Chip makers who run both 200 mm and 300 mm wafers need a wafer pre-aligner beside the transfer robot. The robot puts a wafer down slightly off centre and at any angle. The unit turns it on a vacuum cup, reads its rim, and lets the host work out the centre offset and the notch angle before the robot takes it on.

Wafer size changes only between lots. A technician may do it without tools, but the host must know which size is set. The unit works in a clean room, so wear dust must stay off the wafer and static charge must drain from it. A lost electrical supply must not release the wafer. The robot's controller already holds the servo amplifier and gives 208 V three-phase and 24 V DC. House vacuum comes in a 6 mm tube. This is a premium product: uptime counts for more than price.

| Need | Target or limit |
|---|---|
| Wafers | 200 mm; 300 mm, 0.775 mm thick; payload 0.13 kg |
| Turning speed | 700°/s |
| Wafer put down off centre | up to 10 mm |
| Result | centre ±0.1 mm, notch ±0.1° |
| Contact | inside the middle 80 mm of the back |
| Vacuum at which full-speed moves must hold | 50 kPa below atmosphere |
| Room for the robot's hand under the wafer, robot side, outside a 60 mm circle | 30 mm high |
| Lift before the wafer is drawn out | 5 mm |
| Size, without mating plugs | 340 × 140 × 340 mm high |
| Mass | 6.5 kg |
| Shelf fixing | four M6 screws, 42 × 82 mm; two 5 mm dowels 74 mm apart, 20 mm behind the front screws |
| Volume | 300 a year |

---

**What the wafer asks of the drive**

A 300 mm wafer of 0.128 kg has an inertia of 0.128 × 0.15² / 2 = 0.00144 kg m². I allow 0.2 s to reach 700°/s (12.2 rad/s), so the wafer needs 0.00144 × 61 = 0.088 N m. Friction on the cup has to pass that on, and this sets the ramp, not the motor.

The chuck is 48 mm across. Its rim seals at 22 mm radius, and three broken rings of ribs carry the wafer inside it. Vacuum acts on about 1,370 mm². At 50 kPa that is 68 N; with friction of 0.12 at a mean contact radius of 19.5 mm it holds 0.16 N m. At 41 kPa it still holds 0.13 N m. The amplifier's torque limit is 0.2 N m, so the limit alone would not stop a slip. The ramp must.

**One sensing head, two wafer rims**

The rims lie 150 and 100 mm from the chuck axis. I weigh three layouts.

- Two fixed heads: the inner one's back would stand in the path of the 300 mm wafer.
- One long line sensor: with 10 mm of offset each way it must span 70 mm, about 5,000 pixels of 14 µm. At 1 MHz that is 5 ms a line, or 1.2° at a scan of 240°/s, about the width of the notch.
- One short sensor on a slide: 2,048 pixels cover 28.7 mm and read in 2.05 ms, or 0.5° a line.

I take the slide. A motor on it would serve only between lots, so it moves by hand over 50 mm between two stop pins. A captive M4 thumb screw locks it into one of two tapped holes 50 mm apart. Two slotted photo sensors report the setting, each over only the last millimetre before its stop, so a half-moved head reports neither size.

A scan at 240°/s finds the notch, and a second pass at 40°/s reads it every 0.08°. Full speed is for positioning.

**Motor beside the chuck**

Coupled directly to a 30 W servo, the wafer would have 900 times the rotor's inertia. A 2 mm pitch belt from 20 to 120 teeth brings that down to 25. A 140-tooth pulley would run into the cover screws 47 mm from the axis.

The motor turns at 700 rpm, against 3,000 rated. It offers 0.095 × 6 × 0.95 = 0.54 N m at the chuck. The limit of 0.2 N m leaves about 0.1 N m for seals, bearings and the drive's own inertia.

The motor stands in a column 213.6 mm from the chuck. The belt runs in an open pocket under the base, closed by a cover, so its dust stays below. The motor plate slides 3 mm each way on two pins, and a jack screw tensions the belt to 25 N a run.

**Vacuum into a turning spindle**

A rotary union under the spindle has no room: the pulley's cap ends 0.7 mm above the bottom cover. Vacuum therefore enters from the side, between two dry-running PTFE lip seals on a hardened 15 mm journal of 420 stainless. A 10 µm screen in the spindle's end keeps seal dust from the wafer.

Two 7902 bearings stand back to back, with their lines of contact meeting the axis 23.5 mm apart. The belt pulls 49 N some 18 mm below the lower of those points, which loads it with 49 × 41.5 / 23.5 = 87 N. A preload of 100 N takes out the play.

The valve is normally open, so a lost supply keeps the wafer. The vacuum switch's signal is high only while a wafer is held.

**Room for the robot**

The wafer lies 80.5 mm above the shelf. The bearing cover is a cone; at the 60 mm circle its surface is 41.7 mm high, which leaves 38.8 mm for the hand. The sensor's throat is 17 mm high, with 8.5 mm below the wafer and 7.7 mm above it.

**The head and its slide**

Light from a red LED passes a 35 mm lens, then the wafer's edge, a red filter and a 30 × 4 mm slit. Lens and lamp holders sit on dowels in one milled spine, and two side plates close the box.

The rail stands 36 mm to one side. Its screw holes reach down to 11.5 mm above the shelf, and on the centre line they would break into the belt pocket, whose ceiling is at 13 mm. The head weighs about 1.2 kg, so the offset puts 12 × 0.036 = 0.43 N m on the carriage. The carriage also sits 37 mm behind the sensing line, which adds about 0.44 N m of pitch. Those are pairs of forces of 36 N across the 12 mm rail and some 20 N along the carriage, against a rating of 2.84 kN.

**Materials and making at 300 a year**

That volume pays for no moulds or dies.

- Base, deck and the head's main parts are milled from 6061. Base and deck hold about half a litre of metal; steel would add about 2.5 kg and break the mass limit. Pocket corners get radii for the cutter.
- Spindle parts are turned, with the seats that must agree cut in one chucking where possible. Journal and bearing seats are ground, so the spindle has run-outs for the wheel.
- Column and most other covers are 1 mm stainless 304, laser cut and, where needed, bent. The hoods are 2 mm, and each folds from a single top.
- The chuck is turned from static-dissipative acetal. Charge drains through its brass inserts, the hub and spindle, and the bearings' conductive grease.

The main bought parts are motor, belt, pulleys, bearings, seals, rail, optics, valve, filter, switch, connectors and fasteners.

**Cables and tube**

Power, two 25-way connectors, the encoder battery and vacuum all enter through the column's top plate. Only one cable has to flex: a 3.8 mm lead in a 112 mm loop under the upper hood, gripped by a bush at each end. The bushes sit on opposite sides of the middle, so the loop lies aslant and wide. I estimate its tightest bend at 14.7 mm radius, under four diameters, still to be tested. Cables are seldom rated for so tight a bend, so I must first find a lead that is, or widen the loop. The vacuum tube runs under a raised cover in the deck's recess.

**Assembly and service**

Spindle, seals and housing are built as a cartridge and screwed to the base. Rail and deck follow, then the drive. The belt goes on together with the large pulley, because the motor's slide does not slacken it enough to pass a flange. The head is built on the bench. Column, wiring and hoods follow, and hub and chuck come last, when runout is measured.

For service the spindle lifts out upward once pulley, hub and cone are off. The housing itself needs the deck removed. Belt work means taking the unit off its shelf.

**Check against the brief**

- Wafers and payload: met; the stops set the head at 150 and 100 mm, and turning 0.13 kg takes 0.09 of the chuck's 0.2 N m.
- Speed: met by calculation, at 700 rpm of the motor; seal drag to be tested.
- Offset of 10 mm: met; the sensor sees 14.3 mm each way.
- Centre ±0.1 mm, notch ±0.1°: to be tested. The encoder is on the motor, so belt error enters the angle.
- Contact: met; with the wafer 10 mm off centre, the 48 mm chuck stays inside the middle 68 mm, against 80.
- Hold at 50 kPa: 0.16 N m against 0.088, by calculation; the friction figure is to be tested.
- Room for the hand: met, 38.8 mm against 30.
- Lift: met, 7.7 mm against 5.
- Size: met, 304.5 × 124.5 × 306 mm over screws, switch and inlet cap, against 340 × 140 × 340.
- Mass: estimated at 6.1 kg against 6.5; to be weighed.
- Shelf fixing: met; the base has the holes as given.
- Size change without tools, size reported: met by the thumb screw and the two photo sensors.
- Lost supply: met by the normally open valve. Lost house vacuum still frees the wafer; the switch only reports it. Whether the line needs a check valve and a reservoir has still to be asked of the buyer.
- Dust and static: provided for, to be tested.
- Volume: met with processes that need no special dies; cost not worked out.
- Supplies: met; the 200 V motor suits the amplifier's 208 V, the electronics take 24 V, and the inlet the 6 mm tube.
- Uptime: not shown; the life of seals and belt must be worked out before release.

The hoods look like handles, so they must carry the unit, which weighs 6.1 × 9.81 = 60 N. In 1 mm sheet, I estimate, the lower hood's flanges would yield from about 80 N at the tip, and a jerk could bend them and drop the unit. At 2 mm they are four times as strong in bending and hold about 320 N.

For jerks I allow three times the weight, 180 N at the tip. That pulls each of the two lower hood screws with 180 × 114 / (2 × 44) = 233 N. The column's wall stays at 1 mm, but the screws go into two stainless bars of 8 × 5 mm behind it, whose edges lie 3 mm from the side walls. Each bar spreads the pull over about 25 mm of wall, which then sees 233 × 3 × 6 / 25 = 168 MPa, against a yield of 205 MPa. These are estimates; a pull at the hood's tip has still to confirm them.

The weak spot is still open: a 300 mm wafer loaded in the 200 mm setting would strike the head, so the host must heed the size signal and refuse any load that doesn't match it. The buyer has yet to say whether the host will do so.

design.py (build123d, millimetres) builds the pieces and their assembly, and ends with product, the parts list, where each made piece names the folder of its shop programs. Its other words: bodies: what moves as one, the first standing still; joins: how the copies of a body hold; joints: a tree, each at 0 in the pose drawn; after: joints that move first; holds_by: the pair that keeps a setting, or hand, or load; stops: copies that meet at the end of a range; couples: gears, screws, belts and cables; cables: drawn only; order: each copy with the way it comes from, and how far; show: about six seconds of the product at work; stands: false if it is held, hung or bolted down; mounted: what a wall, door or bench holds; in_place: wound, tied or threaded where it sits; carries: the load of its use; yearly: how many are made in a year; spec: the ratings, loads, sizes and flows of such a product; drives: what moves each axis; tools: tool points with their payload. Part 1 of 4:

FILE: design.py
"""Single-axis wafer pre-aligner for 200 and 300 mm wafers.

A servo motor in the column turns the vacuum chuck through a toothed belt in the base. The wafer's rim
passes through the throat of the sensor head, which slides by hand between two settings.
"""

import math
from dataclasses import dataclass
from functools import cache

from build123d import *


UP, DOWN = (0, 0, 1), (0, 0, -1)
NEAR, FAR = (0, -1, 0), (0, 1, 0)
FRONT, BACK = (-1, 0, 0), (1, 0, 0)  # toward the chuck, toward the column
STANDING = (Align.CENTER, Align.CENTER, Align.MIN)
HANGING = (Align.CENTER, Align.CENTER, Align.MAX)
PITCH = {2: 0.4, 2.5: 0.45, 3: 0.5, 4: 0.7, 5: 0.8, 6: 1}
CLEAR = {2: 2.4, 2.5: 2.9, 3: 3.4, 4: 4.5}
CORNER_R = 4  # inside corners of milled pockets
LEAD_IN = 0.3
SHEET = 1
BEND_R = 1
CLINCH_D = 4.2
PIN_FIT = 0.02  # a dowel's hole is reamed so much under where it is pressed in, and over where it slips


@dataclass
class Holes:
    """A pattern of like holes: their mouths, the way out of them, and how they are finished."""

    name: str
    spots: list
    out: tuple
    d: float
    depth: float
    kind: str = "drill"  # drill, tap or ream
    blind: bool = False
    bore: tuple = (0, 0)  # counterbore: diameter, depth
    sink: float = 0  # countersink: diameter

    @property
    def core(self):
        return round({"drill": self.d, "tap": self.d - PITCH.get(self.d, 0), "ream": round(self.d, 1) - 0.2}[self.kind], 2)

    @property
    def core_depth(self):
        return self.depth + self.blind * {"drill": 0, "tap": 2 * PITCH.get(self.d, 0), "ream": 0.6}[self.kind]


def level(points, z):
    return [(x, y, z) for x, y in points]


def grid(xs, ys):
    return [(x, y) for x in xs for y in ys]


def both(size):
    return (-size, size)


def polar(radius, angle):
    return (radius * math.cos(math.radians(angle)), radius * math.sin(math.radians(angle)))


def ring_of(radius, count, start=0):
    return [polar(radius, start + 360 * k / count) for k in range(count)]


def shifted(points, dx, dy=0):
    return [(x + dx, y + dy) for x, y in points]


# ---------------------------------------------------------------- base and deck (origin on the chuck's axis)
HALF_WIDTH = 57.5
NOSE_R = 35
COLUMN_FRONT, COLUMN_BACK = 184, 244
COLUMN_X = (COLUMN_FRONT + COLUMN_BACK) / 2
FOOT_H = 4
FOOT_X = 182
FOOT_GAP = 30  # half the relief between the two feet
SEAM = 19
DECK_T = 8
DECK_TOP = SEAM + DECK_T
DECK_EDGE_R = 4
DECK_EDGE_END = 176
DECK_EDGE_PILOT = 2  # radius of the run-out of the rounded edge
DECK_NECK_X = 180  # from here the deck is narrower by the column's sheet
DECK_HOLE_D = 81
RECESS_X = (69.5, 182)
RECESS_Y = (-39.5, 46)
RECESS_FLOOR = 15
RAIL_SLOT_X, RAIL_SLOT_Y = (116, 207.5), (21.5, 50.5)
CABLE_GAP_X, CABLE_GAP_Y = 192, -22
ACCESS_X, ACCESS_Y = (38, RECESS_X[0]), (14, RECESS_Y[1])
ACCESS_T = 2
ACCESS_GROOVE_W, ACCESS_GROOVE_DEPTH = 8, 1  # in the plate's underside: clears the hexagons of the vacuum fittings at any angle
ACCESS_SCREWS = grid((43, 64.5), (19, 41))
ACCESS_WINDOW = ((39.5, 46.5, 61, 75), (15.5, 22.5, 37.5, 44.5))  # x and y of a cross between the screws
COVER_PLAY = 0.3

# ---------------------------------------------------------------- belt drive
BELT_PITCH, BELT_W, BELT_TEETH = 2, 6, 286
BIG_TEETH, SMALL_TEETH = 120, 20  # a 300 mm wafer comes to 25 times the inertia of the motor's rotor
BIG_R, SMALL_R = (n * BELT_PITCH / (2 * math.pi) for n in (BIG_TEETH, SMALL_TEETH))
BELT_SPAN = BELT_PITCH * (BELT_TEETH - (BIG_TEETH + SMALL_TEETH) / 2)
MOTOR_X = (BELT_SPAN + math.sqrt(BELT_SPAN**2 - 8 * (BIG_R - SMALL_R) ** 2)) / 4
BELT_LEAN = math.asin((BIG_R - SMALL_R) / MOTOR_X)
BELT_RUN = MOTOR_X * math.cos(BELT_LEAN)
BELT_LAND, BELT_BACK = 0.25, 0.38  # inside and outside the pitch line
BIG_PHASE = 90 - math.degrees(BELT_LEAN) + 180 / BIG_TEETH
SMALL_PHASE = 90 - math.degrees(BELT_LEAN) + math.degrees((BELT_RUN - BELT_PITCH / 2) % BELT_PITCH / SMALL_R)
PULLEY_Z, PULLEY_FACE = 5.5, 7
PULLEY_FLANGE_T, BIG_FLANGE_D, SMALL_FLANGE_D = 0.8, 80, 17
PULLEY_ROOM_D, PULLEY_CEILING = 86, 14
BELT_MARGIN, BELT_CEILING = 2, 13
BELT_ISLAND_W = 8  # left standing between the belt's runs, round two tapped holes
PULLEY_HUB_HOLE_D = 22
MOTOR_HOLE_D = 26
MOTOR_SLIDE = 3  # each way, to fit and tension the belt
MOTOR_PLATE_T = 6
MOTOR_PLATE_BACK = 25
MOTOR_PLATE_OUTLINE = [(-21, -42), (MOTOR_PLATE_BACK, -42), (MOTOR_PLATE_BACK, 35), (2, 35), (2, 20), (-21, 20)]
MOTOR_PLATE_SLOTS = [(-12, -36), (15, -36), (13, 28)]
GUIDE_PIN_X, GUIDE_PIN_Y, GUIDE_PIN_D, GUIDE_PLAY = (-11, 9), -26, 4, 0.1  # the plate slides on two pins; its jack screw bears on the rear one
GUIDE_PINS, JACK_L = grid(GUIDE_PIN_X, [GUIDE_PIN_Y]), 16
MOTOR_PILOT_D, MOTOR_BOLT_R = 30, 23  # 40 mm servo flange
MOTOR_SIZE, MOTOR_FLANGE_T, MOTOR_CASE_L, MOTOR_ENCODER_L = 40, 5, 50, 19.5
MOTOR_SHAFT_D, MOTOR_SHAFT_L = 6, 25
MOTOR_HUB, MOTOR_SET_Z = (16, 15), 11.5
MOTOR_KEY_W, MOTOR_KEY_L, MOTOR_KEY_DEPTH, MOTOR_KEY_Z = 2, 10, 1.2, -18  # DIN 6885
MOTOR_KEY_X = MOTOR_SHAFT_D / 2 - MOTOR_KEY_DEPTH
MOTOR_OUTLET, ENCODER_OUTLET = (-3.5, -24, 44), (6, -24, 66)  # keyed plugs, drawn as one with the motor
MOTOR_Z = DECK_TOP + MOTOR_PLATE_T
MOTOR_RATED, MOTOR_PEAK, BELT_YIELD = 0.095, 0.285, 0.95  # N m, N m, efficiency
TORQUE_LIMIT = 0.2  # N m at the chuck, set in the amplifier
RAMP_TIME = 0.2  # s from rest to full speed and back, set in the amplifier: the wafer holds from 41 kPa of vacuum
BOTTOM_COVER_R = (50, 24)
BOTTOM_COVER_END = 238
BOTTOM_SCREWS = [*grid([-42], both(20)), *grid([20], both(43)), *grid([110], both(29)), *grid([231], both(18.5))]

# ---------------------------------------------------------------- spindle (heights over the floor)
HOUSING_SEAT = 16.5
FLANGE_D, FLANGE_TOP = 78, 25.5
DRUM_D, DRUM_TOP = 68, 32.3
STEP_D, STEP_TOP = 46, 41.5
NECK_D, NECK_TOP = 32, 48.3
BEARING_BORE, BEARING_D, BEARING_W, BEARING_INNER_D = 15, 28, 7, 19.2  # 7902
BEARING_Z = (28.5, 42)  # back to back, so their lines of contact meet the axis 23.5 apart
BEARINGS_TOP = BEARING_Z[1] + BEARING_W
CLAMP_GAP = 0.7  # under the cone, so that its screws clamp the outer rings of the narrowest matched pair (ISO 492)
SEAL_BORE, SEAL_D, SEAL_W, SEAL_GRIP = 15, 21, 3, 0.25  # the rubber coat is so much over its seat
SEAL_Z, SEAL_WEB_D = (HOUSING_SEAT, 23.5), 17
SEAL_LEAD_IN = (2, 1.8)  # ISO 6194: under the journal's diameter, length
COVE_R, COVE_DEPTH = 4, 0.4  # keeps the cross hole's edge off the lip that passes it
PORT_Z, PORT_ANGLE, PORT_FLAT_R = 21.5, 33, 38
PORT_WAY = [polar(30, PORT_ANGLE), polar(60, PORT_ANGLE)]
PORT_WAY_W, PORT_ROOF = 10, 25.7
EXTENSION_L, BARB_H = 14, 9.5  # they bring the tube's end under the access plate
BARB_R = PORT_FLAT_R + EXTENSION_L
CONE_D, CONE_Z = (69, 49), (33, 51)
SKIRT_D, SKIRT_Z = 50, (51.5, 55.5)
WAIST_D = 28
DISC_Z = 69
CHUCK_D, CHUCK_Z = 48, (73.5, 80.5)
BOSS_D, CHUCK_SEAT = 42, 71.5  # the chuck's boss gives its screws two diameters of thread
HUB_TOP = CHUCK_Z[0] - 0.2
CHUCK_RIM_R, CHUCK_RELIEF = 22, 0.6
CHUCK_RIBS, CHUCK_RIB_W = (6.8, 12, 17), 1
CHUCK_WAYS, CHUCK_WAY_W, CHUCK_WAY_ANGLE = 6, 4, 4
CHUCK_BORE = 3
SKIRT_HOLE_R, SKIRT_HOLE_ANGLE = 17.5, 37
INSERT_D, INSERT_L = 3.5, 5
PILOT_D, PILOT_PLAY = 10, 0.02
SPINDLE_Z = (7.3, 68)
PULLEY_SHOULDER, COLLAR_D, COLLAR_Z = 14.6, 18, 27
JOURNAL_Z = PULLEY_SHOULDER + SEAL_LEAD_IN[1]
HUB_SEAT, SET_SCREW_Z = 54, 59
DIMPLE_DEPTH, DIMPLE_DROP = 1.3, 0.2  # it lies low, so that the set screw's cone draws the hub onto its shoulder
DIMPLE_R, SET_SCREW_TIP = PILOT_D / 2 - DIMPLE_DEPTH, 0.75
SOCKET_D, SOCKET_Z, SCREEN_D, SCREEN_T = 7.5, 61.8, 7.4, 1.5  # the filter screen lies in the socket, shut in by the chuck's nose
NOSE_D, NOSE_Z, SPIGOT_Z = SOCKET_D - 0.1, 63.5, SPINDLE_Z[1] + 0.3
ORING_GROOVE = (6, 64.6, 1.6)  # diameter, lower edge, width: squeezes a 1 mm cord by a quarter, radially
KEY_W, KEY_L, KEY_DEPTH, KEY_Z = 3, 6, 1.8, 11.2  # DIN 6885 section
VACUUM_BORE = 5
NUT_FLATS, NUT_D, NUT_H, NUT_PITCH = 18, 21, 4.5, 1

# outlines of the turned pieces: (diameter, height), from the lower end up
HOUSING_OUTSIDE = [(FLANGE_D - 1, HOUSING_SEAT), (FLANGE_D - 0.12, HOUSING_SEAT + 0.44), (FLANGE_D - 0.12, FLANGE_TOP), (DRUM_D, FLANGE_TOP), (DRUM_D, DRUM_TOP),
                   (STEP_D - 0.06, DRUM_TOP), (STEP_D - 0.06, STEP_TOP - 0.5), (STEP_D - 1, STEP_TOP), (NECK_D, STEP_TOP), (NECK_D, NECK_TOP - LEAD_IN), (NECK_D - 2 * LEAD_IN, NECK_TOP)]
SEALS_TOP = SEAL_Z[1] + SEAL_W + 0.2
HOUSING_INSIDE = [(SEAL_D + 2 * LEAD_IN, HOUSING_SEAT), (SEAL_D, HOUSING_SEAT + LEAD_IN), (SEAL_D, SEAL_Z[0] + SEAL_W), (SEAL_WEB_D, SEAL_Z[0] + SEAL_W), (SEAL_WEB_D, SEAL_Z[1]), (SEAL_D, SEAL_Z[1]),
                  (SEAL_D, SEALS_TOP - LEAD_IN), (SEAL_D + 2 * LEAD_IN, SEALS_TOP), (25, SEALS_TOP), (25, BEARING_Z[0]), (BEARING_D, BEARING_Z[0]), (BEARING_D, NECK_TOP - 0.5), (BEARING_D + 1, NECK_TOP)]
CONE_OUTSIDE = [(CONE_D[0], CONE_Z[0]), (CONE_D[0], CONE_Z[0] + 1), (CONE_D[1], CONE_Z[1])]
CONE_INSIDE = [(STEP_D + 1, CONE_Z[0]), (STEP_D, CONE_Z[0] + 0.5), (STEP_D, STEP_TOP + CLAMP_GAP), (NECK_D + 0.5, STEP_TOP + CLAMP_GAP), (NECK_D + 0.5, BEARINGS_TOP),
               (24, BEARINGS_TOP), (24, CONE_Z[1])]
PILOT = PILOT_D - PILOT_PLAY
SPINDLE_OUTSIDE = [(PILOT - 0.6, SPINDLE_Z[0]), (PILOT, SPINDLE_Z[0] + LEAD_IN), (PILOT, PULLEY_SHOULDER), (SEAL_BORE - SEAL_LEAD_IN[0], PULLEY_SHOULDER), (SEAL_BORE, JOURNAL_Z), (SEAL_BORE, COLLAR_Z),
                   (COLLAR_D, COLLAR_Z), (COLLAR_D, BEARING_Z[0]), (BEARING_BORE, BEARING_Z[0]), (BEARING_BORE, HUB_SEAT - 0.7), (BEARING_BORE - 1.4, HUB_SEAT), (PILOT, HUB_SEAT),
                   (PILOT, SPINDLE_Z[1] - LEAD_IN), (PILOT - 2 * LEAD_IN, SPINDLE_Z[1])]
SPINDLE_INSIDE = [(0, SPINDLE_Z[0]), (0, SOCKET_Z), (SOCKET_D, SOCKET_Z), (SOCKET_D, SPINDLE_Z[1] - 0.9), (SOCKET_D + 0.8, SPINDLE_Z[1])]
THREAD_RELIEF = (13.6, BEARINGS_TOP - 0.6, 1.6)  # diameter, lower edge, width
WHEEL_RELIEF_D, WHEEL_RELIEF_W = 14.6, 0.6  # the grinding wheel runs out on both sides of the collar
SPACER_OUTSIDE = [(19, BEARING_Z[0] + BEARING_W), (19, BEARING_Z[1])]
SPACER_INSIDE = [(BEARING_BORE + 0.1, BEARING_Z[0] + BEARING_W), (BEARING_BORE + 0.1, BEARING_Z[1])]
OUTER_SPACER_OUTSIDE = [(BEARING_D - 0.1, BEARING_Z[0] + BEARING_W), (BEARING_D - 0.1, BEARING_Z[1])]
OUTER_SPACER_INSIDE = [(24.5, BEARING_Z[0] + BEARING_W), (24.5, BEARING_Z[1])]
NUT_OUTSIDE = [(NUT_FLATS - 0.2, BEARINGS_TOP), (NUT_D, BEARINGS_TOP + 0.9), (NUT_D, BEARINGS_TOP + NUT_H - 0.9), (NUT_FLATS - 0.2, BEARINGS_TOP + NUT_H)]
CAP_Z = (PULLEY_Z - PULLEY_FLANGE_T, SPINDLE_Z[0] - 0.3)
CAP_OUTSIDE = [(16, CAP_Z[0]), (16, PULLEY_Z), (PILOT_D - 0.6, PULLEY_Z), (PILOT_D - 0.6, CAP_Z[1])]
CAP_INSIDE = [(6.8, CAP_Z[0]), (CLEAR[3], CAP_Z[0] + 1.7), (CLEAR[3], CAP_Z[1])]
HUB_OUTSIDE = [(SKIRT_D, SKIRT_Z[0]), (SKIRT_D, SKIRT_Z[1] - LEAD_IN), (SKIRT_D - 2 * LEAD_IN, SKIRT_Z[1]), (WAIST_D, SKIRT_Z[1]), (WAIST_D, DISC_Z), (CHUCK_D, DISC_Z), (CHUCK_D, HUB_TOP)]
HUB_INSIDE = [(23, SKIRT_Z[0]), (23, HUB_SEAT), (PILOT_D + 2 * LEAD_IN, HUB_SEAT), (PILOT_D, HUB_SEAT + LEAD_IN), (PILOT_D, CHUCK_SEAT - 0.5), (PILOT_D + 1, CHUCK_SEAT),
              (BOSS_D + 0.5, CHUCK_SEAT), (BOSS_D + 0.5, HUB_TOP)]
CHUCK_OUTSIDE = [(NOSE_D - 2 * LEAD_IN, NOSE_Z), (NOSE_D, NOSE_Z + LEAD_IN), (NOSE_D, SPIGOT_Z),
                 (PILOT_D - 0.66, SPIGOT_Z), (PILOT_D - 0.06, SPIGOT_Z + LEAD_IN), (PILOT_D - 0.06, CHUCK_SEAT), (BOSS_D - 2 * LEAD_IN, CHUCK_SEAT), (BOSS_D, CHUCK_SEAT + LEAD_IN),
                 (BOSS_D, CHUCK_Z[0]), (CHUCK_D, CHUCK_Z[0]), (CHUCK_D, CHUCK_Z[1] - LEAD_IN), (CHUCK_D - 2 * LEAD_IN, CHUCK_Z[1])]
CHUCK_INSIDE = [(CHUCK_BORE, NOSE_Z), (CHUCK_BORE, CHUCK_Z[1])]

# ---------------------------------------------------------------- slide and lock
HEAD_X = 150  # the sensing line, on the rim of a 300 mm wafer (SEMI M1)
TRAVEL = 50  # to the rim of a 200 mm wafer
RAIL_Y, RAIL_X, RAIL_PITCH = 36, (119, 205), 25
RAIL_W, RAIL_H, GUIDE_H = 12, 8, 13
RAIL_Z, RAIL_SEAT_X = SEAM - 1, (108, 209)  # the rail is pushed against the far wall of its seat
RAIL_MID = sum(RAIL_X) / 2
RAIL_SCREWS = [(RAIL_PITCH * k, 0) for k in (-1.5, -0.5, 0.5, 1.5)]
CARRIAGE_X, CARRIAGE_L, CARRIAGE_W = 187, 34.7, 27
CARRIAGE_SCREWS = grid(both(7.5), both(10))
SADDLE_Z, SADDLE_T = RAIL_Z + GUIDE_H, 8
SADDLE_TAIL = 59
SADDLE_LUG = (6.5, 45, 3)  # length, inner side, drop
SADDLE_RIB_X, SADDLE_RIB_Y = 24, (RAIL_Y + CARRIAGE_W / 2, 51.5)  # lies against the carriage's datum side
EAR_X, EAR_Y = -40.5, (29, 54)
STOP_D = (4, 5)  # front, rear
STOPS = [(HEAD_X + EAR_X - TRAVEL - STOP_D[0] / 2, 50), (HEAD_X + SADDLE_TAIL + STOP_D[1] / 2, 42)]
BAR_X, BAR_Y, BAR_W = (47.5, 109), -44, 9
BAR_MID, BAR_L = sum(BAR_X) / 2, BAR_X[1] - BAR_X[0]
BAR_SPACER_T, BAR_H = 4, 11
BAR_TOP = DECK_TOP + BAR_SPACER_T + BAR_H
BAR_SCREWS = grid(both(17), [0])
THUMB_X = BAR_MID + TRAVEL / 2
THUMB_D, THUMB_REACH, FERRULE_D, FERRULE_H, FERRULE_SHANK = 12.5, 5, 10, 6, 6.4
THUMB_LIFT = 8 * 360
SETTING_HOLE = 4  # for M3: lets the bar be set along the slide, and the tab down onto the bar
TAB_T, TAB_FRONT, TAB_Y, TAB_NECK, TAB_H = 2, -25.5, (-51.5, -16), -5.5, 14.5
TAB_FLANGE_Y = (-32, -10)
TAB_SCREWS_Y, TAB_SCREWS_Z = (-27, -15), 50.5
SIZE_SENSORS = [(86, -9), (140, -22.5)]  # 200 mm, 300 mm
SENSOR_SLOT, SENSOR_EAR_T = (-5, 5.5), 4
TIES, TIE_REACH = [(123, -25), (177, -25)], 9
TIE_T, TIE_LOOP = 1, 4.6
RECESS_SCREWS = [(74, -12), (156, -24)]
RECESS_COVER_NEAR, RECESS_COVER_STEP, RECESS_COVER_STEP_END = -33, 10, 168
RECESS_TOP = RECESS_FLOOR + SHEET

# ---------------------------------------------------------------- sensor head (x from the sensing line)
BLOCK_Z, BLOCK_H = SADDLE_Z + SADDLE_T, 28
BLOCK_TOP = BLOCK_Z + BLOCK_H
BLOCK_X, BLOCK_NEAR = (-31, 31.5), -32.5
BLOCK_POCKET_X, BLOCK_POCKET_Y, BLOCK_FLOOR = (-22.5, 27.5), 19.5, 8
BLOCK_WINDOW_X, BLOCK_WINDOW_Z = (-13, 10), (12, 23)  # reaches the trimmers
BLOCK_SCREWS = [(-35, 35), (-23, 48.5), (20, 44)]
BLOCK_DOWELS = [(-12, 44), (9, 44)]
BLOCK_COVER_SCREWS, BLOCK_COVER_Z = (-27, 19), 23
HEAD_HALF, HEAD_H = 28, 133
SIDE_T, SIDE_X = 5, (-27, BLOCK_X[1])
JAW_H, THROAT_TOP, THROAT_X, THROAT_R = 5, 22, 15, 3
JAW_PIN_X, JAW_PIN_D = -23.4, 2.5
SPINE_X = (21, BLOCK_X[1])
SPINE_MID = sum(SPINE_X) / 2
SPINE_GROOVE_W, SPINE_GROOVE_DEPTH = 12, 6.5
SPINE_REBATE_Y, SPINE_REBATE = 14.5, SHEET + 0.1
SPINE_COVER_H, SPINE_COVER_SCREWS = 88, grid(both(10), [52])
SPINE_SCREW_Y = 24
SIDE_SCREW_X, SIDE_SCREW_Z = -22.8, (35, 117)
LAMP_SCREW_X, LAMP_SCREW_Z = (-4, 12), 71.5
HOLDER_X = (SIDE_X[0] + SHEET, SPINE_X[0])
HOLDER_BACK_Y, HOLDER_DOWEL_Y = 23, 17.5
LENS_BACK_Z, LAMP_BACK_Z = 6, 13  # height of each holder's screws and dowels
LENS_D, LENS_EDGE, LENS_BULGE, LENS_APERTURE = 35, 2.5, 4.6, 33
LENS_SEAT, LENS_SEAT_D, LENS_HOLDER_H, LENS_RING_T = 12.9, LENS_D + 0.1, 17, 1.5
LENS_SCREWS = grid(both(14), both(20))
LAMP_Z, LAMP_H, LAMP_BORE = 66, 19, 16
LAMP_POCKET = (36, 28, 14)
LAMP_BOARD_SCREWS = grid([0], both(17))
LID_SCREW_Y, LID_SCREW_Z = 22, (28, 81)
LID_BUSH = (10, 10)  # this bush and the column's stand on opposite sides of the middle, so that the cable's loop lies aslant and wide
FRAME_X, WINDOW_X, WINDOW_Y = (-24.5, SPINE_X[0]), (-20, 17), 21.7
SLIT_PLATE_X, SLIT_PLATE_Y, SLIT_PLATE_T = (-22.5, 19), 23, 2
SLIT, SLIT_REBATE = (30, 4), SLIT_PLATE_T + 0.2
FILTER_GLASS = (36, 42, 1.5)
FRAME_SCREWS = grid((-17.5, 15), both(25))
SENSOR_BOARD_X, SENSOR_BOARD_Y = (-21.5, 26.5), 18.5
SENSOR_BOARD_SCREWS = grid((-17.5, 14), both(14))
SENSOR_LEAD, BOARD_IN_H = (7, 23.7, 0), 5.5  # ways, x, y: soldered in under the spine's groove
LAMP_BOARD_X, LAMP_BOARD_Y = (-13, 14), 21
LAMP_PLUGS = {"J1": (6, 9.5, 6), "J2": (7, -8, -3)}  # head cable and sensor lead, both under the lid
BOARD_T, BOARD_R, BOARD_HOLE, PLUG_H = 1.6, 3, 3.2, 8
SHORT_STANDOFF, LONG_STANDOFF = 6, 8  # the longer puts the LED in the lens's focus
VANE_L, VANE_FOOT, VANE_DROP = 18, 12.5, 17.5
VANE_TIP, VANE_COVER = (6, 8), 1  # width and height of the tip, which shades its beam over the last millimetre only
VANE_SCREWS = grid(both(5), [8])
VANE_LAG, SENSOR_BEAM_X = VANE_TIP[0] / 2 - VANE_COVER, SENSOR_SLOT[0] - 0.6
VANES = [(x + SENSOR_BEAM_X - HEAD_X + shift, y + SENSOR_SLOT[1]) for (x, y), shift in zip(SIZE_SENSORS, (TRAVEL + VANE_LAG, -VANE_LAG))]

# ---------------------------------------------------------------- column (x from its middle, z from the deck)
COLUMN_HALF, COLUMN_H = (COLUMN_BACK - COLUMN_FRONT) / 2, 246
COLUMN_TOP = DECK_TOP + COLUMN_H
COLUMN_R = 2
FLANGE_W, FLANGE_SCREW_Y = 12, 51
COLUMN_FOOT_X, COLUMN_FOOT_Z = (-22, 21), -4.3
COLUMN_NOTCH_Y, COLUMN_NOTCH_H = (CABLE_GAP_Y, SADDLE_RIB_Y[1] + 1), 14
TOP_SCREWS = grid((-20.5, 22), both(FLANGE_SCREW_Y))
BACK_SCREWS_Z = (18, 123, 228)
COLUMN_BUSH, PLUG_HOLE_D, PLUG_HOLE_GAP = (-12, 214), 13, 14  # the head cable's plug goes through the hole beside the bush
BUSH_HOLE, BUSH_FLATS, BUSH_CORD, BUSH_HEAD, BUSH_TAIL = 8, 7.3, 3.8, 4.8, 7.2
SWITCH_Z, SWITCH_CUT = 205.7, 31  # cut-out of the panel adapter
BEZEL, BEZEL_T, SWITCH_FACE, SWITCH_PROUD, SWITCH_DEPTH, SWITCH_BOSS = 34.5, 4.5, 30, 6.5, 22, 5
SWITCH_KEYS, SWITCH_KEY_Y = (-8.6, 0, 8.6), -10.3
SWITCH_BACK = -SWITCH_DEPTH - SWITCH_BOSS
RIVET_X, RIVET_Z, RIVET_HOLE = 21.5, (144.5, 175.5), 2.6
BRACKET_X, BRACKET_Y, BRACKET_Z, BRACKET_FOOT = 12, 16, (136, 183), 14.5
VALVE_Y, VALVE_Z, VALVE_T, VALVE_H, VALVE_SCREWS = 0, 167, 10, 15, both(6.5)
FILTER_Y, FILTER_Z, FILTER_L, FILTER_AXIS, FILTER_SCREWS = -26, 151, 36, 6, both(9.5)
BRACKET_NUTS = [(VALVE_Y + y, VALVE_Z) for y in VALVE_SCREWS] + [(FILTER_Y + y, FILTER_Z) for y in FILTER_SCREWS]
FITTING_H, TEE_H, TEE_HALF = 12, 8.5, 13
POST_T, POST_X, POST_FOOT_X, POST_KNEE, POST_H = 10, (-22, 25), -2, 16, 213
POST_WINDOWS, POST_WINDOW_X = [(28, 62), (86, 140), (178, 192)], (-13, 16)
POST_FOOT_SCREWS = (3, 14)
POST_Y = HALF_WIDTH - SHEET - POST_T / 2
POST_WALL_SCREWS = grid((-8, 11), (69, 203))
EARTH_SCREWS, BOND_AT, LUG_T, LUG_L, LOCK_WASHER_T = grid((-10, 6), [166]), (-16, -2.5), 0.8, 15, 0.9
BLADE_W, BLADE_Z, EARTH_PLUG_Y, TOOTHED_T = 6.3, 2, (9, 25), 0.5  # DIN 46244 tab and its plug; toothed washer
MAIN_BOARD_AT, MAIN_BOARD = (1.5, 113), (46, 80)
MAIN_BOARD_SCREWS = grid(both(18.5), both(35.5))
MAIN_PLUGS = {"J1": (16, 0, 34), "J2": (6, -12, 25), "J3": (2, 15, 25), "J4": (4, 3, 25), "J5": (3, -7, -34), "J6": (3, 4, -34)}
RECEPTACLE_AT, RECEPTACLE_D, RECEPTACLE_H = (-7, 26), 32, 18
RECEPTACLE_FLANGE, RECEPTACLE_SCREWS = 38, grid(both(14.7), both(14.7))  # shell size 20
DSUB_Y, DSUB_POSTS, DSUB_CUT, DSUB_H = (-38.5, -18.5), both(23.52), (42.4, 11.2), 5.5  # 25 ways, IEC 60807
INLET_AT, INLET_D, INLET_HEX, INLET_H = (18.5, 1.5), 12, 17, 15
BATTERY_AT, BATTERY_CUT = (21, 29), (12, 20)
INLET_SHANK, INLET_NOSE = 18, 11
RECEPTACLE_BACK, DSUB_BACK, BATTERY_BACK = 16, 9, 10  # under the top plate

# ---------------------------------------------------------------- hoods (x from the column's face)
HOOD_L, HOOD_HALF, HOOD_H, HOOD_TOP = 114, 43.5, 54, 213.5
HOOD_T = 2  # thicker than the other covers, because people will lift the unit by its hoods
HOOD_EDGE = HOOD_T + BEND_R + 0.5  # keeps the walls' ends clear of the next bend
HOOD_FLANGE = 13
HOOD_SCREWS_Z, END_SCREW_Y = (-47.5, -7.5), 37
BACKING_W, BACKING_T, BACKING_SCREWS_Z = 8, 5, (-60, 7)  # bars inside the column's wall; their own screws sit below and above the hood's flange
HOOD_SLOT_X, HOOD_SLOT_Y = -100, 14  # open toward the column, so that the hood passes the head's cable
CROWN_L, CROWN_HALF, CROWN_POST = 104, 34, 35
CROWN_SCREWS = grid((-72.5, -17.5), both(19.5))

# ---------------------------------------------------------------- holes
DECK_SCREWS = [*grid([-40], both(42)), *grid([44], both(51)), (148, -49), (92, 51.5)]
DECK_TOP_SCREWS = grid((206, 224), [-48])
DECK_DOWELS, DOWEL_DEPTH, DOWEL_SLOT = grid((8, 215), [-50]), 5.5, 1  # the rear one stands in a slot, so much longer than wide
POST_SCREWS = grid([COLUMN_X + x for x in POST_FOOT_SCREWS], [POST_Y])
HOUSING_SCREWS, HOUSING_DOWEL = ring_of(26, 4), [polar(26, 135)]
CONE_SCREWS = ring_of(20, 4, 45)
CHUCK_SCREWS = ring_of(SKIRT_HOLE_R, 4, SKIRT_HOLE_ANGLE)
MOTOR_SCREWS = ring_of(MOTOR_BOLT_R, 2, 45)
PORT_OUT = (*polar(1, PORT_ANGLE), 0)
SIDES = ((-1, NEAR), (1, FAR))

BASE_HOLES = {h.name: h for h in [
    Holes("mounting", level(grid((194, 236), both(41)), 0), DOWN, 6, 9, "tap", True),
    Holes("mounting dowels", level(grid([COLUMN_X], both(37)), 0), DOWN, 5, 7, "ream", True),
    Holes("deck screws", level(DECK_SCREWS, FOOT_H), DOWN, CLEAR[3], SEAM - FOOT_H),
    Holes("frame screws", level(POST_SCREWS, 0), DOWN, CLEAR[4], SEAM, bore=(9, 10)),
    Holes("bottom cover", level(BOTTOM_SCREWS, FOOT_H), DOWN, 3, 6, "tap", True),
    Holes("housing screws", level(HOUSING_SCREWS, PULLEY_CEILING), DOWN, CLEAR[3], HOUSING_SEAT - PULLEY_CEILING, sink=6.8),
    Holes("housing dowel", level(HOUSING_DOWEL, HOUSING_SEAT), UP, 3.1, HOUSING_SEAT - PULLEY_CEILING),
    Holes("deck dowels", level(DECK_DOWELS, SEAM), UP, 4 - PIN_FIT, 7, "ream", True),
    Holes("deck top screws", level(DECK_TOP_SCREWS, SEAM), UP, 4, 9.5, "tap", True),
    Holes("rail", level(shifted(RAIL_SCREWS, RAIL_MID, RAIL_Y), RAIL_Z), UP, 3, 5.5, "tap", True),
    Holes("recess", level(SIZE_SENSORS + TIES + RECESS_SCREWS, RECESS_FLOOR), UP, 3, 6, "tap", True)]}
DECK_HOLES = {h.name: h for h in [
    Holes("base screws", level(DECK_SCREWS, 0), DOWN, 3, 5.8, "tap", True),
    Holes("dowel", level(DECK_DOWELS[:1], 0), DOWN, 4 + PIN_FIT, DOWEL_DEPTH, "ream", True),
    Holes("top screws", level(DECK_TOP_SCREWS + POST_SCREWS, DECK_T), UP, CLEAR[4], DECK_T),
    *[Holes(f"{end} stop pin", level([stop], DECK_T), UP, d - PIN_FIT, DECK_T, "ream") for end, stop, d in zip(("front", "rear"), STOPS, STOP_D)],
    Holes("lock bar", level(shifted(BAR_SCREWS, BAR_MID, BAR_Y), DECK_T), UP, 3, DECK_T, "tap"),
    Holes("access plate", level(ACCESS_SCREWS, DECK_T - ACCESS_T), UP, 3, DECK_T - ACCESS_T, "tap"),
    Holes("motor plate", level(shifted(MOTOR_PLATE_SLOTS, MOTOR_X), DECK_T), UP, 4, DECK_T, "tap"),
    Holes("guide pins", level(shifted(GUIDE_PINS, MOTOR_X), DECK_T), UP, GUIDE_PIN_D - PIN_FIT, DECK_T, "ream"),
    Holes("column, near side", [(COLUMN_X + x, SHEET - HALF_WIDTH, DECK_T + COLUMN_FOOT_Z) for x in COLUMN_FOOT_X], NEAR, 3, 4.8, "tap", True),
    Holes("column, far side", [(COLUMN_X + COLUMN_FOOT_X[1], HALF_WIDTH - SHEET, DECK_T + COLUMN_FOOT_Z)], FAR, 3, 4.8, "tap", True),
    Holes("column, into the rail slot", [(COLUMN_X + COLUMN_FOOT_X[0], HALF_WIDTH - SHEET, DECK_T + COLUMN_FOOT_Z)], FAR, 3, HALF_WIDTH - SHEET - RAIL_SLOT_Y[1], "tap")]}
ACCESS_MID = (sum(ACCESS_X) / 2, sum(ACCESS_Y) / 2)
ACCESS_GROOVE = shifted(PORT_WAY, -ACCESS_MID[0], -ACCESS_MID[1])
ACCESS_HOLES = {"screws": Holes("screws", level(shifted(ACCESS_SCREWS, -ACCESS_MID[0], -ACCESS_MID[1]), ACCESS_T), UP, CLEAR[3], ACCESS_T, sink=5.6)}
BAR_HOLES = {h.name: h for h in [
    Holes("screws", level(BAR_SCREWS, BAR_H), UP, SETTING_HOLE, BAR_H, bore=(6.5, 3.4)),  # DIN 974: the lock tab slides over the heads
    Holes("wafer sizes", level(grid(both(TRAVEL / 2), [0]), BAR_H), UP, 4, BAR_H, "tap")]}
MOTOR_PLATE_HOLES = {h.name: h for h in [
    Holes("motor", level(MOTOR_SCREWS, MOTOR_PLATE_T), UP, 4, MOTOR_PLATE_T, "tap"),
    Holes("jack screw", [(MOTOR_PLATE_BACK, GUIDE_PIN_Y, MOTOR_PLATE_T / 2)], BACK, 3, MOTOR_PLATE_BACK - GUIDE_PIN_X[1] - MOTOR_SLIDE - 1, "tap")]}
HOUSING_HOLES = {h.name: h for h in [
    Holes("base screws", level(HOUSING_SCREWS, 0), DOWN, 3, 6.5, "tap", True),
    Holes("dowel", level(HOUSING_DOWEL, 0), DOWN, 3 - PIN_FIT, 4, "ream", True),
    Holes("cone screws", level(CONE_SCREWS, STEP_TOP - HOUSING_SEAT), UP, 2.5, 5, "tap", True),
    Holes("port", level([polar(PORT_FLAT_R, PORT_ANGLE)], PORT_Z - HOUSING_SEAT), PORT_OUT, 5, 6, "tap", True),
    Holes("passage", level([polar(PORT_FLAT_R - 6, PORT_ANGLE)], PORT_Z - HOUSING_SEAT), PORT_OUT, 2.4, PORT_FLAT_R - 6 - SEAL_WEB_D / 2 + 0.5)]}
CONE_HOLES = {"screws": Holes("screws", level(CONE_SCREWS, CONE_Z[1] - CONE_Z[0]), UP, CLEAR[2.5], CONE_Z[1] - STEP_TOP - CLAMP_GAP, bore=(5, 3))}
SPINDLE_HOLES = {h.name: h for h in [
    Holes("vacuum bore", [(0, 0, SPINDLE_Z[1] - SPINDLE_Z[0])], UP, VACUUM_BORE, SPINDLE_Z[1] - PORT_Z + 1, blind=True),
    Holes("cap screw", [(0, 0, 0)], DOWN, 3, 6.5, "tap", True),
    Holes("cross hole", [(SEAL_BORE / 2, 0, PORT_Z - SPINDLE_Z[0])], BACK, 2, SEAL_BORE / 2 - 1)]}
HUB_HOLES = {h.name: h for h in [
    Holes("key holes", level(CHUCK_SCREWS, 0), DOWN, 3, CHUCK_SEAT - SKIRT_Z[0]),
    Holes("set screw", [(0, WAIST_D / 2, SET_SCREW_Z - SKIRT_Z[0])], FAR, 3, WAIST_D / 2 - 4, "tap")]}
CHUCK_HOLES = {"inserts": Holes("inserts", level(CHUCK_SCREWS, CHUCK_SEAT - NOSE_Z), DOWN, INSERT_D, INSERT_L + 1.2, blind=True)}
SADDLE_HOLES = {h.name: h for h in [
    Holes("carriage", level(shifted(CARRIAGE_SCREWS, CARRIAGE_X - HEAD_X, RAIL_Y), SADDLE_T), UP, CLEAR[3], SADDLE_T, bore=(6, 5)),
    Holes("block", level(BLOCK_SCREWS, SADDLE_T), UP, 4, SADDLE_T, "tap"),
    Holes("dowels", level(BLOCK_DOWELS, SADDLE_T), UP, 3 - PIN_FIT, 5, "ream", True)]}
BLOCK_HOLES = {h.name: h for h in [
    Holes("saddle", level(BLOCK_SCREWS, BLOCK_H), UP, CLEAR[4], BLOCK_H, bore=(8, 4.5)),
    Holes("jaw pins", level(grid([JAW_PIN_X], both(HEAD_HALF + SIDE_T / 2)), BLOCK_H), UP, JAW_PIN_D + PIN_FIT, 4, "ream", True),
    Holes("frame", level(FRAME_SCREWS, BLOCK_H), UP, 2, 4, "tap", True),
    Holes("board", level(SENSOR_BOARD_SCREWS, BLOCK_FLOOR), UP, 3, BLOCK_FLOOR, "tap"),
    Holes("dowels", level(BLOCK_DOWELS, 0), DOWN, 3 + PIN_FIT, 5.5, "ream", True),
    Holes("spine", level(grid([SPINE_MID], both(SPINE_SCREW_Y)), 0), DOWN, CLEAR[4], BLOCK_H, bore=(8, 5)),
    Holes("vanes", level([p for at in VANES for p in shifted(VANE_SCREWS, *at)], 0), DOWN, 3, 4.8, "tap", True),
    Holes("cover", [(x, BLOCK_NEAR, BLOCK_COVER_Z) for x in BLOCK_COVER_SCREWS], NEAR, 3, 5, "tap", True),
    Holes("tab", [(BLOCK_X[0], y, TAB_SCREWS_Z - BLOCK_Z) for y in TAB_SCREWS_Y], FRONT, 3, 5, "tap", True)]}
TAB_HOLES = {"screws": Holes("screws", [(0, y, TAB_SCREWS_Z - BAR_TOP) for y in TAB_SCREWS_Y], BACK, SETTING_HOLE, TAB_T)}
SIDE_HOLES = {h.name: h for h in [  # the plate lies flat: its y is the head's height
    Holes("small screws", level([(SIDE_SCREW_X, SIDE_SCREW_Z[0]), *grid([SPINE_MID], SIDE_SCREW_Z)], SIDE_T), UP, CLEAR[3], SIDE_T),
    Holes("lamp screws", level(grid(LAMP_SCREW_X, [LAMP_SCREW_Z]), SIDE_T), UP, CLEAR[4], SIDE_T),
    Holes("jaw pin", [(JAW_PIN_X, 0, SIDE_T / 2)], NEAR, JAW_PIN_D - PIN_FIT, JAW_H, "ream")]}
SPINE_H, HOLDER_Z = HEAD_H - SHEET, (THROAT_TOP + LENS_BACK_Z, LAMP_Z + LAMP_BACK_Z)
SPINE_HOLES = {h.name: h for h in [
    Holes("holders", [(SPINE_X[1], y, z) for z, y in grid(HOLDER_Z, both(HOLDER_BACK_Y))], BACK, CLEAR[3], SPINE_X[1] - SPINE_X[0], bore=(6, 3.5)),
    Holes("dowels", [(SPINE_X[0], y, z) for z, y in grid(HOLDER_Z, both(HOLDER_DOWEL_Y))], FRONT, 3 - PIN_FIT, 5, "ream", True),
    Holes("cover", [(SPINE_X[0] + SPINE_REBATE, y, z) for y, z in SPINE_COVER_SCREWS], FRONT, 3, 6, "tap", True),
    Holes("block", level(grid([SPINE_MID], both(SPINE_SCREW_Y)), 0), DOWN, 4, 8.5, "tap", True),
    Holes("lid", level(grid([SPINE_MID], both(LID_SCREW_Y)), SPINE_H), UP, 3, 6, "tap", True),
    *[Holes(f"side {s}", [(SPINE_MID, s * HEAD_HALF, z) for z in SIDE_SCREW_Z], out, 3, 6, "tap", True) for s, out in SIDES]]}
LENS_HOLDER_HOLES = {h.name: h for h in [
    Holes("ring", level(LENS_SCREWS, LENS_HOLDER_H), UP, 3, 5.5, "tap", True),
    Holes("spine", [(HOLDER_X[1], y, LENS_BACK_Z) for y in both(HOLDER_BACK_Y)], BACK, 3, 6, "tap", True),
    Holes("dowels", [(HOLDER_X[1], y, LENS_BACK_Z) for y in both(HOLDER_DOWEL_Y)], BACK, 3 + PIN_FIT, 5.5, "ream", True),
    Holes("lid", [(HOLDER_X[0], y, LID_SCREW_Z[0] - THROAT_TOP) for y in both(LID_SCREW_Y)], FRONT, 3, 6, "tap", True),
    *[Holes(f"side {s}", [(SIDE_SCREW_X, s * HEAD_HALF, SIDE_SCREW_Z[0] - THROAT_TOP)], out, 3, 6, "tap", True) for s, out in SIDES]]}
LAMP_HOLDER_HOLES = {h.name: h for h in [
    Holes("beam", [(0, 0, LAMP_H)], UP, LAMP_BORE, LAMP_H - LAMP_POCKET[2]),
    Holes("board", level(LAMP_BOARD_SCREWS, LAMP_H), UP, 3, 7, "tap", True),
    Holes("spine", [(HOLDER_X[1], y, LAMP_BACK_Z) for y in both(HOLDER_BACK_Y)], BACK, 3, 6, "tap", True),
    Holes("dowels", [(HOLDER_X[1], y, LAMP_BACK_Z) for y in both(HOLDER_DOWEL_Y)], BACK, 3 + PIN_FIT, 5.5, "ream", True),
    Holes("lid", [(HOLDER_X[0], y, LID_SCREW_Z[1] - LAMP_Z) for y in both(LID_SCREW_Y)], FRONT, 3, 6, "tap", True),
    *[Holes(f"side {s}", [(x, s * HEAD_HALF, LAMP_SCREW_Z - LAMP_Z) for x in LAMP_SCREW_X], out, 4, 8.5, "tap", True) for s, out in SIDES]]}
FILTER_FRAME_HOLES = {"screws": Holes("screws", level(FRAME_SCREWS, JAW_H), UP, CLEAR[2], JAW_H, bore=(4.2, 2.2))}
BACKING_HOLES = {"screws": Holes("screws", [(BACKING_T, 0, z) for z in HOOD_SCREWS_Z + BACKING_SCREWS_Z], BACK, 3, BACKING_T, "tap")}
POST_HOLES = {h.name: h for h in [  # the frame lies flat: its y is the column's height, its z points inward
    Holes("board", level(shifted(MAIN_BOARD_SCREWS, *MAIN_BOARD_AT), POST_T), UP, 3, POST_T, "tap"),
    Holes("wall", level(POST_WALL_SCREWS, POST_T), UP, 3, POST_T, "tap"),
    Holes("earth", level(EARTH_SCREWS, POST_T), UP, 4, POST_T, "tap"),
    Holes("foot", [(x, 0, POST_T / 2) for x in POST_FOOT_SCREWS], NEAR, 4, 9.5, "tap", True)]}


# ================================================================ features
def mouth(spot, out):
    return Plane(origin=spot, z_dir=out).location


def cut_holes(table):
    for h in table.values():
        with Locations(*[mouth(spot, h.out) for spot in h.spots]):
            Cylinder(h.d / 2, h.depth, align=HANGING, mode=Mode.SUBTRACT)
            if h.core_depth > h.depth:
                Cylinder(h.core / 2, h.core_depth, align=HANGING, mode=Mode.SUBTRACT)
            if h.bore[0]:
                Cylinder(h.bore[0] / 2, h.bore[1], align=HANGING, mode=Mode.SUBTRACT)
            if h.sink:
                Cone(h.d / 2, h.sink / 2, (h.sink - h.d) / 2, align=HANGING, mode=Mode.SUBTRACT)


def pierce(spots, out, d, depth=SHEET):
    cut_holes({"": Holes("", spots, out, d, depth)})


def block(xs, ys, zs, mode=Mode.ADD):
    with Locations((sum(xs) / 2, sum(ys) / 2, sum(zs) / 2)):
        Box(abs(xs[1] - xs[0]), abs(ys[1] - ys[0]), abs(zs[1] - zs[0]), mode=mode)


def rod(d, z0, z1, mode=Mode.ADD):
    with Locations((0, 0, z0)):
        Cylinder(d / 2, z1 - z0, align=STANDING, mode=mode)


def slab(sketch, z0, z1, mode=Mode.ADD, plane=Plane.XY):
    extrude(plane.offset(z0) * sketch, amount=z1 - z0, dir=plane.z_dir, mode=mode)


def outline(points, radius=0):
    """A polygon with rounded corners; a third figure gives a corner its own radius."""
    with BuildSketch() as sketch:
        Polygon(*[p[:2] for p in points], align=None)
        for x, y, *own in points:
            if r := own[0] if own else radius:
                fillet(sketch.vertices().sort_by_distance((x, y, 0))[0], r)
    return sketch.sketch


def panel(xs, ys, radius=0):
    return outline([(xs[0], ys[0]), (xs[1], ys[0]), (xs[1], ys[1]), (xs[0], ys[1])], radius)


def hexagon(flats):
    with BuildSketch() as sketch:
        RegularPolygon(flats / 2, 6, major_radius=False)
    return sketch.sketch


def channel(points, width):
    """A groove with round ends along straight runs."""
    with BuildSketch() as sketch:
        for a, b in zip(points, points[1:]):
            with Locations(((a[0] + b[0]) / 2, (a[1] + b[1]) / 2)):
                SlotCenterToCenter(math.dist(a, b), width, rotation=math.degrees(math.atan2(b[1] - a[1], b[0] - a[0])))
    return sketch.sketch


def strip(path, t=SHEET, radii=None):
    """The section of a sheet with square bends; the metal lies left of the path."""
    ways = [(Vector(b) - Vector(a)).normalized() for a, b in zip(path, path[1:])]
    lefts = [Vector(-w.Y, w.X) * t for w in ways]
    one, other = [(*path[0], 0)], [(*tuple(Vector(path[0]) + lefts[0])[:2], 0)]
    for k, r in enumerate(radii or [BEND_R] * (len(path) - 2)):
        turns_left = ways[k].cross(ways[k + 1]).Z > 0
        one.append((*path[k + 1], r + t * turns_left))
        other.append((*tuple(Vector(path[k + 1]) + lefts[k] + lefts[k + 1])[:2], r + t * (not turns_left)))
    return outline([*one, (*path[-1], 0), (*tuple(Vector(path[-1]) + lefts[-1])[:2], 0), *other[::-1]])


def spin(outside, inside=None, foot=0):
    """Revolves an outline of (diameter, height) about z, with the height foot at z = 0."""
    inside = inside or [(0, outside[0][1]), (0, outside[-1][1])]
    revolve(Plane.XZ * outline([(d / 2, z - foot) for d, z in outside + inside[::-1]]), Axis.Z)


def groove(d, z0, width, outer):
    with BuildSketch() as ring:
        Circle(outer / 2 + 1)
        Circle(d / 2, mode=Mode.SUBTRACT)
    slab(ring.sketch, z0, z0 + width, Mode.SUBTRACT)

ACROSS = Plane(origin=(0, 0, 0), x_dir=(1, 0, 0), z_dir=(0, -1, 0))  # sketch in x and z; its normal is -y


def base_plan(end):
    return outline([(-HALF_WIDTH, -HALF_WIDTH, NOSE_R), (end, -HALF_WIDTH), (end, HALF_WIDTH), (-HALF_WIDTH, HALF_WIDTH, NOSE_R)])


def belt_room():
    """One open pocket for both runs of the belt."""
    wide, narrow = ((r + BELT_MARGIN) / math.cos(BELT_LEAN) for r in (BIG_R, SMALL_R))
    with BuildSketch() as room:
        add(outline([(0, -wide), (MOTOR_X, -narrow), (MOTOR_X, narrow), (0, wide)]))
        add(channel([RECESS_SCREWS[0], SIZE_SENSORS[0]], BELT_ISLAND_W), mode=Mode.SUBTRACT)
    return room.sketch


def rail_seat():
    return panel(RAIL_SEAT_X, (RAIL_Y - RAIL_W / 2 - 1, RAIL_Y + RAIL_W / 2), 3.5)


def access_window():
    (a, b, c, d), (e, f, g, h) = ACCESS_WINDOW
    return outline([(a, f), (b, f), (b, e), (c, e), (c, f), (d, f), (d, g), (c, g), (c, h), (b, h), (b, g), (a, g)], 3.3)


def dowel_slot():
    return channel([(DECK_DOWELS[1][0] + dx, DECK_DOWELS[1][1]) for dx in both(DOWEL_SLOT / 2)], 4 + 2 * PIN_FIT)


def motor_hole():
    return channel([(MOTOR_X - MOTOR_SLIDE, 0), (MOTOR_X + MOTOR_SLIDE, 0)], MOTOR_HOLE_D)


def base_recess():
    (x0, x1), (y0, y1) = RECESS_X, RECESS_Y
    return outline([(x0, y0), (x1, y0), (x1, RAIL_SLOT_Y[0]), (RAIL_SLOT_X[0], RAIL_SLOT_Y[0]), (RAIL_SLOT_X[0], y1), (x0, y1)], CORNER_R)


def deck_opening():
    (x0, x1), (y0, y1), (s0, s1), (t0, t1) = RECESS_X, RECESS_Y, RAIL_SLOT_X, RAIL_SLOT_Y
    return outline([(x0, y0), (x1, y0), (x1, CABLE_GAP_Y), (CABLE_GAP_X, CABLE_GAP_Y), (CABLE_GAP_X, t0), (s1, t0), (s1, t1), (s0, t1), (s0, y1, 0), (x0, y1)], CORNER_R)


def access_seat():
    return panel((ACCESS_X[0], ACCESS_X[1] + 3 * CORNER_R), ACCESS_Y, CORNER_R)


def deck_neck(side):
    return panel((DECK_NECK_X, COLUMN_BACK + 10), sorted((side * (HALF_WIDTH - SHEET), side * (HALF_WIDTH + 12))), CORNER_R)


# ================================================================ base
def make_base():
    with BuildPart() as base:
        slab(base_plan(COLUMN_BACK), FOOT_H, SEAM)
        foot = outline([(FOOT_X, FOOT_H), (FOOT_X + FOOT_H, 0), (COLUMN_BACK, 0), (COLUMN_BACK, FOOT_H)])
        for side in both(1):
            slab(foot, *sorted((side * FOOT_GAP, side * HALF_WIDTH)), plane=ACROSS)
        slab(belt_room(), FOOT_H, BELT_CEILING, Mode.SUBTRACT)
        rod(PULLEY_ROOM_D, FOOT_H, PULLEY_CEILING, Mode.SUBTRACT)
        slab(motor_hole(), FOOT_H, SEAM, Mode.SUBTRACT)
        rod(PULLEY_HUB_HOLE_D, FOOT_H, SEAM, Mode.SUBTRACT)
        rod(FLANGE_D, HOUSING_SEAT, SEAM, Mode.SUBTRACT)
        slab(channel(PORT_WAY, PORT_WAY_W), HOUSING_SEAT, SEAM, Mode.SUBTRACT)
        slab(base_recess(), RECESS_FLOOR, SEAM, Mode.SUBTRACT)
        slab(access_window(), HOUSING_SEAT, SEAM, Mode.SUBTRACT)
        slab(rail_seat(), RAIL_Z, SEAM, Mode.SUBTRACT)
        cut_holes(BASE_HOLES)
    return base.part


def make_deck():
    run_out = DECK_EDGE_PILOT + DECK_EDGE_R
    with BuildPart() as run_out_cut:  # where the rounded edge ends
        spin([(2 * run_out, DECK_T - DECK_EDGE_R), (2 * run_out, DECK_T)])
        with Locations((0, 0, DECK_T - DECK_EDGE_R)):
            Torus(run_out, DECK_EDGE_R, mode=Mode.SUBTRACT)
    with BuildPart() as rear:
        block((DECK_EDGE_END, COLUMN_BACK), both(HALF_WIDTH), (0, DECK_T))
        with Locations(*grid([DECK_EDGE_END], both(HALF_WIDTH + DECK_EDGE_PILOT))):
            add(run_out_cut.part, mode=Mode.SUBTRACT)
        for side in both(1):
            slab(deck_neck(side), 0, DECK_T, Mode.SUBTRACT)
    with BuildPart() as deck:
        slab(base_plan(DECK_EDGE_END), 0, DECK_T)
        fillet(deck.edges().group_by(Axis.Z)[-1].sort_by(Axis.X)[:-1], DECK_EDGE_R)
        add(rear.part)
        rod(DECK_HOLE_D, 0, DECK_T, Mode.SUBTRACT)
        slab(deck_opening(), 0, DECK_T, Mode.SUBTRACT)
        slab(motor_hole(), 0, DECK_T, Mode.SUBTRACT)
        slab(access_seat(), DECK_T - ACCESS_T, DECK_T, Mode.SUBTRACT)
        slab(access_window(), 0, DECK_T, Mode.SUBTRACT)
        slab(channel(PORT_WAY, PORT_WAY_W), 0, PORT_ROOF - SEAM, Mode.SUBTRACT)
        slab(dowel_slot(), 0, DOWEL_DEPTH, Mode.SUBTRACT)
        cut_holes(DECK_HOLES)
    return deck.part


def make_bottom_cover():
    big, small = BOTTOM_COVER_R
    with BuildPart() as cover:
        slab(outline([(-big - 1, -big, big - 4), (20, -big, 0), (FOOT_X, -small, 0), (BOTTOM_COVER_END, -small),
                      (BOTTOM_COVER_END, small), (FOOT_X, small, 0), (20, big, 0), (-big - 1, big, big - 4)], CORNER_R), 0, SHEET)
        pierce(level(BOTTOM_SCREWS, SHEET), UP, CLEAR[3])
    return cover.part


def access_blank():
    with BuildPart() as plate:
        slab(panel(*[both((hi - lo) / 2 - COVER_PLAY) for lo, hi in (ACCESS_X, ACCESS_Y)], CORNER_R), 0, ACCESS_T)
        cut_holes(ACCESS_HOLES)
    return plate.part


def make_access_plate():
    with BuildPart() as plate:
        add(access_blank())
        slab(channel(ACCESS_GROOVE, ACCESS_GROOVE_W), 0, ACCESS_GROOVE_DEPTH, Mode.SUBTRACT)
    return plate.part


def make_recess_cover():
    """Its low shelf carries the size sensors; its raised side covers the vacuum tube. Origin: its front end, on the recess floor."""
    length, rise = RECESS_X[1] - RECESS_X[0] - 2 * COVER_PLAY, DECK_TOP - RECESS_FLOOR
    x0, far = RECESS_X[0] + COVER_PLAY, RECESS_Y[1] - COVER_PLAY
    with BuildPart() as cover:
        slab(strip([(RECESS_COVER_NEAR, 0), (RECESS_COVER_STEP + SHEET, 0), (RECESS_COVER_STEP + SHEET, rise - SHEET), (RAIL_SLOT_Y[0] - COVER_PLAY, rise - SHEET)]), 0, RECESS_COVER_STEP_END - x0, plane=Plane.YZ)
        wide = RAIL_SLOT_X[0] - COVER_PLAY - x0
        slab(outline([(0, RECESS_COVER_STEP + 3), (wide, RECESS_COVER_STEP + 3), (wide, far, CORNER_R), (0, far)]), rise - SHEET, rise)
        block((0, length), (RECESS_COVER_NEAR, RECESS_COVER_STEP - 4), (0, SHEET))
        pierce(level(shifted(SIZE_SENSORS + TIES + RECESS_SCREWS, -x0), SHEET), UP, CLEAR[3])
    return cover.part


def make_lock_bar():
    with BuildPart() as bar:
        Box(BAR_L, BAR_W, BAR_H, align=STANDING)
        cut_holes(BAR_HOLES)
    return bar.part


def make_bar_spacer():
    with BuildPart() as spacer:
        Box(BAR_L - 2 * COVER_PLAY, BAR_W - 2 * COVER_PLAY, BAR_SPACER_T, align=STANDING)
        pierce(level(BAR_SCREWS, BAR_SPACER_T), UP, SETTING_HOLE, BAR_SPACER_T)
    return spacer.part


def motor_plate_slots():
    with BuildSketch() as slots:
        with Locations(*MOTOR_PLATE_SLOTS):
            SlotCenterToCenter(2 * MOTOR_SLIDE, CLEAR[4])
        with Locations(*GUIDE_PINS):
            SlotCenterToCenter(2 * MOTOR_SLIDE, GUIDE_PIN_D + GUIDE_PLAY)
    return slots.sketch


def make_motor_plate():
    with BuildPart() as plate:
        slab(outline(MOTOR_PLATE_OUTLINE, CORNER_R), 0, MOTOR_PLATE_T)
        rod(MOTOR_PILOT_D, 0, MOTOR_PLATE_T, Mode.SUBTRACT)
        slab(motor_plate_slots(), 0, MOTOR_PLATE_T, Mode.SUBTRACT)
        cut_holes(MOTOR_PLATE_HOLES)
    return plate.part


# ================================================================ spindle
def make_bearing_housing():
    with BuildPart() as housing:
        spin(HOUSING_OUTSIDE, HOUSING_INSIDE, HOUSING_SEAT)
        with Locations(Rot(0, 0, PORT_ANGLE)):  # seat of the hose fitting
            block((PORT_FLAT_R, FLANGE_D), both(FLANGE_D / 2), (0, FLANGE_TOP - HOUSING_SEAT), Mode.SUBTRACT)
        cut_holes(HOUSING_HOLES)
    return housing.part


def make_cone():
    """Covers the housing; its lip clamps the bearings' outer rings."""
    with BuildPart() as cone:
        spin(CONE_OUTSIDE, CONE_INSIDE, CONE_Z[0])
        cut_holes(CONE_HOLES)
    return cone.part


def keyway(width=KEY_W, length=KEY_L):
    with BuildSketch() as sketch:
        SlotOverall(length, width, rotation=90)
    return sketch.sketch
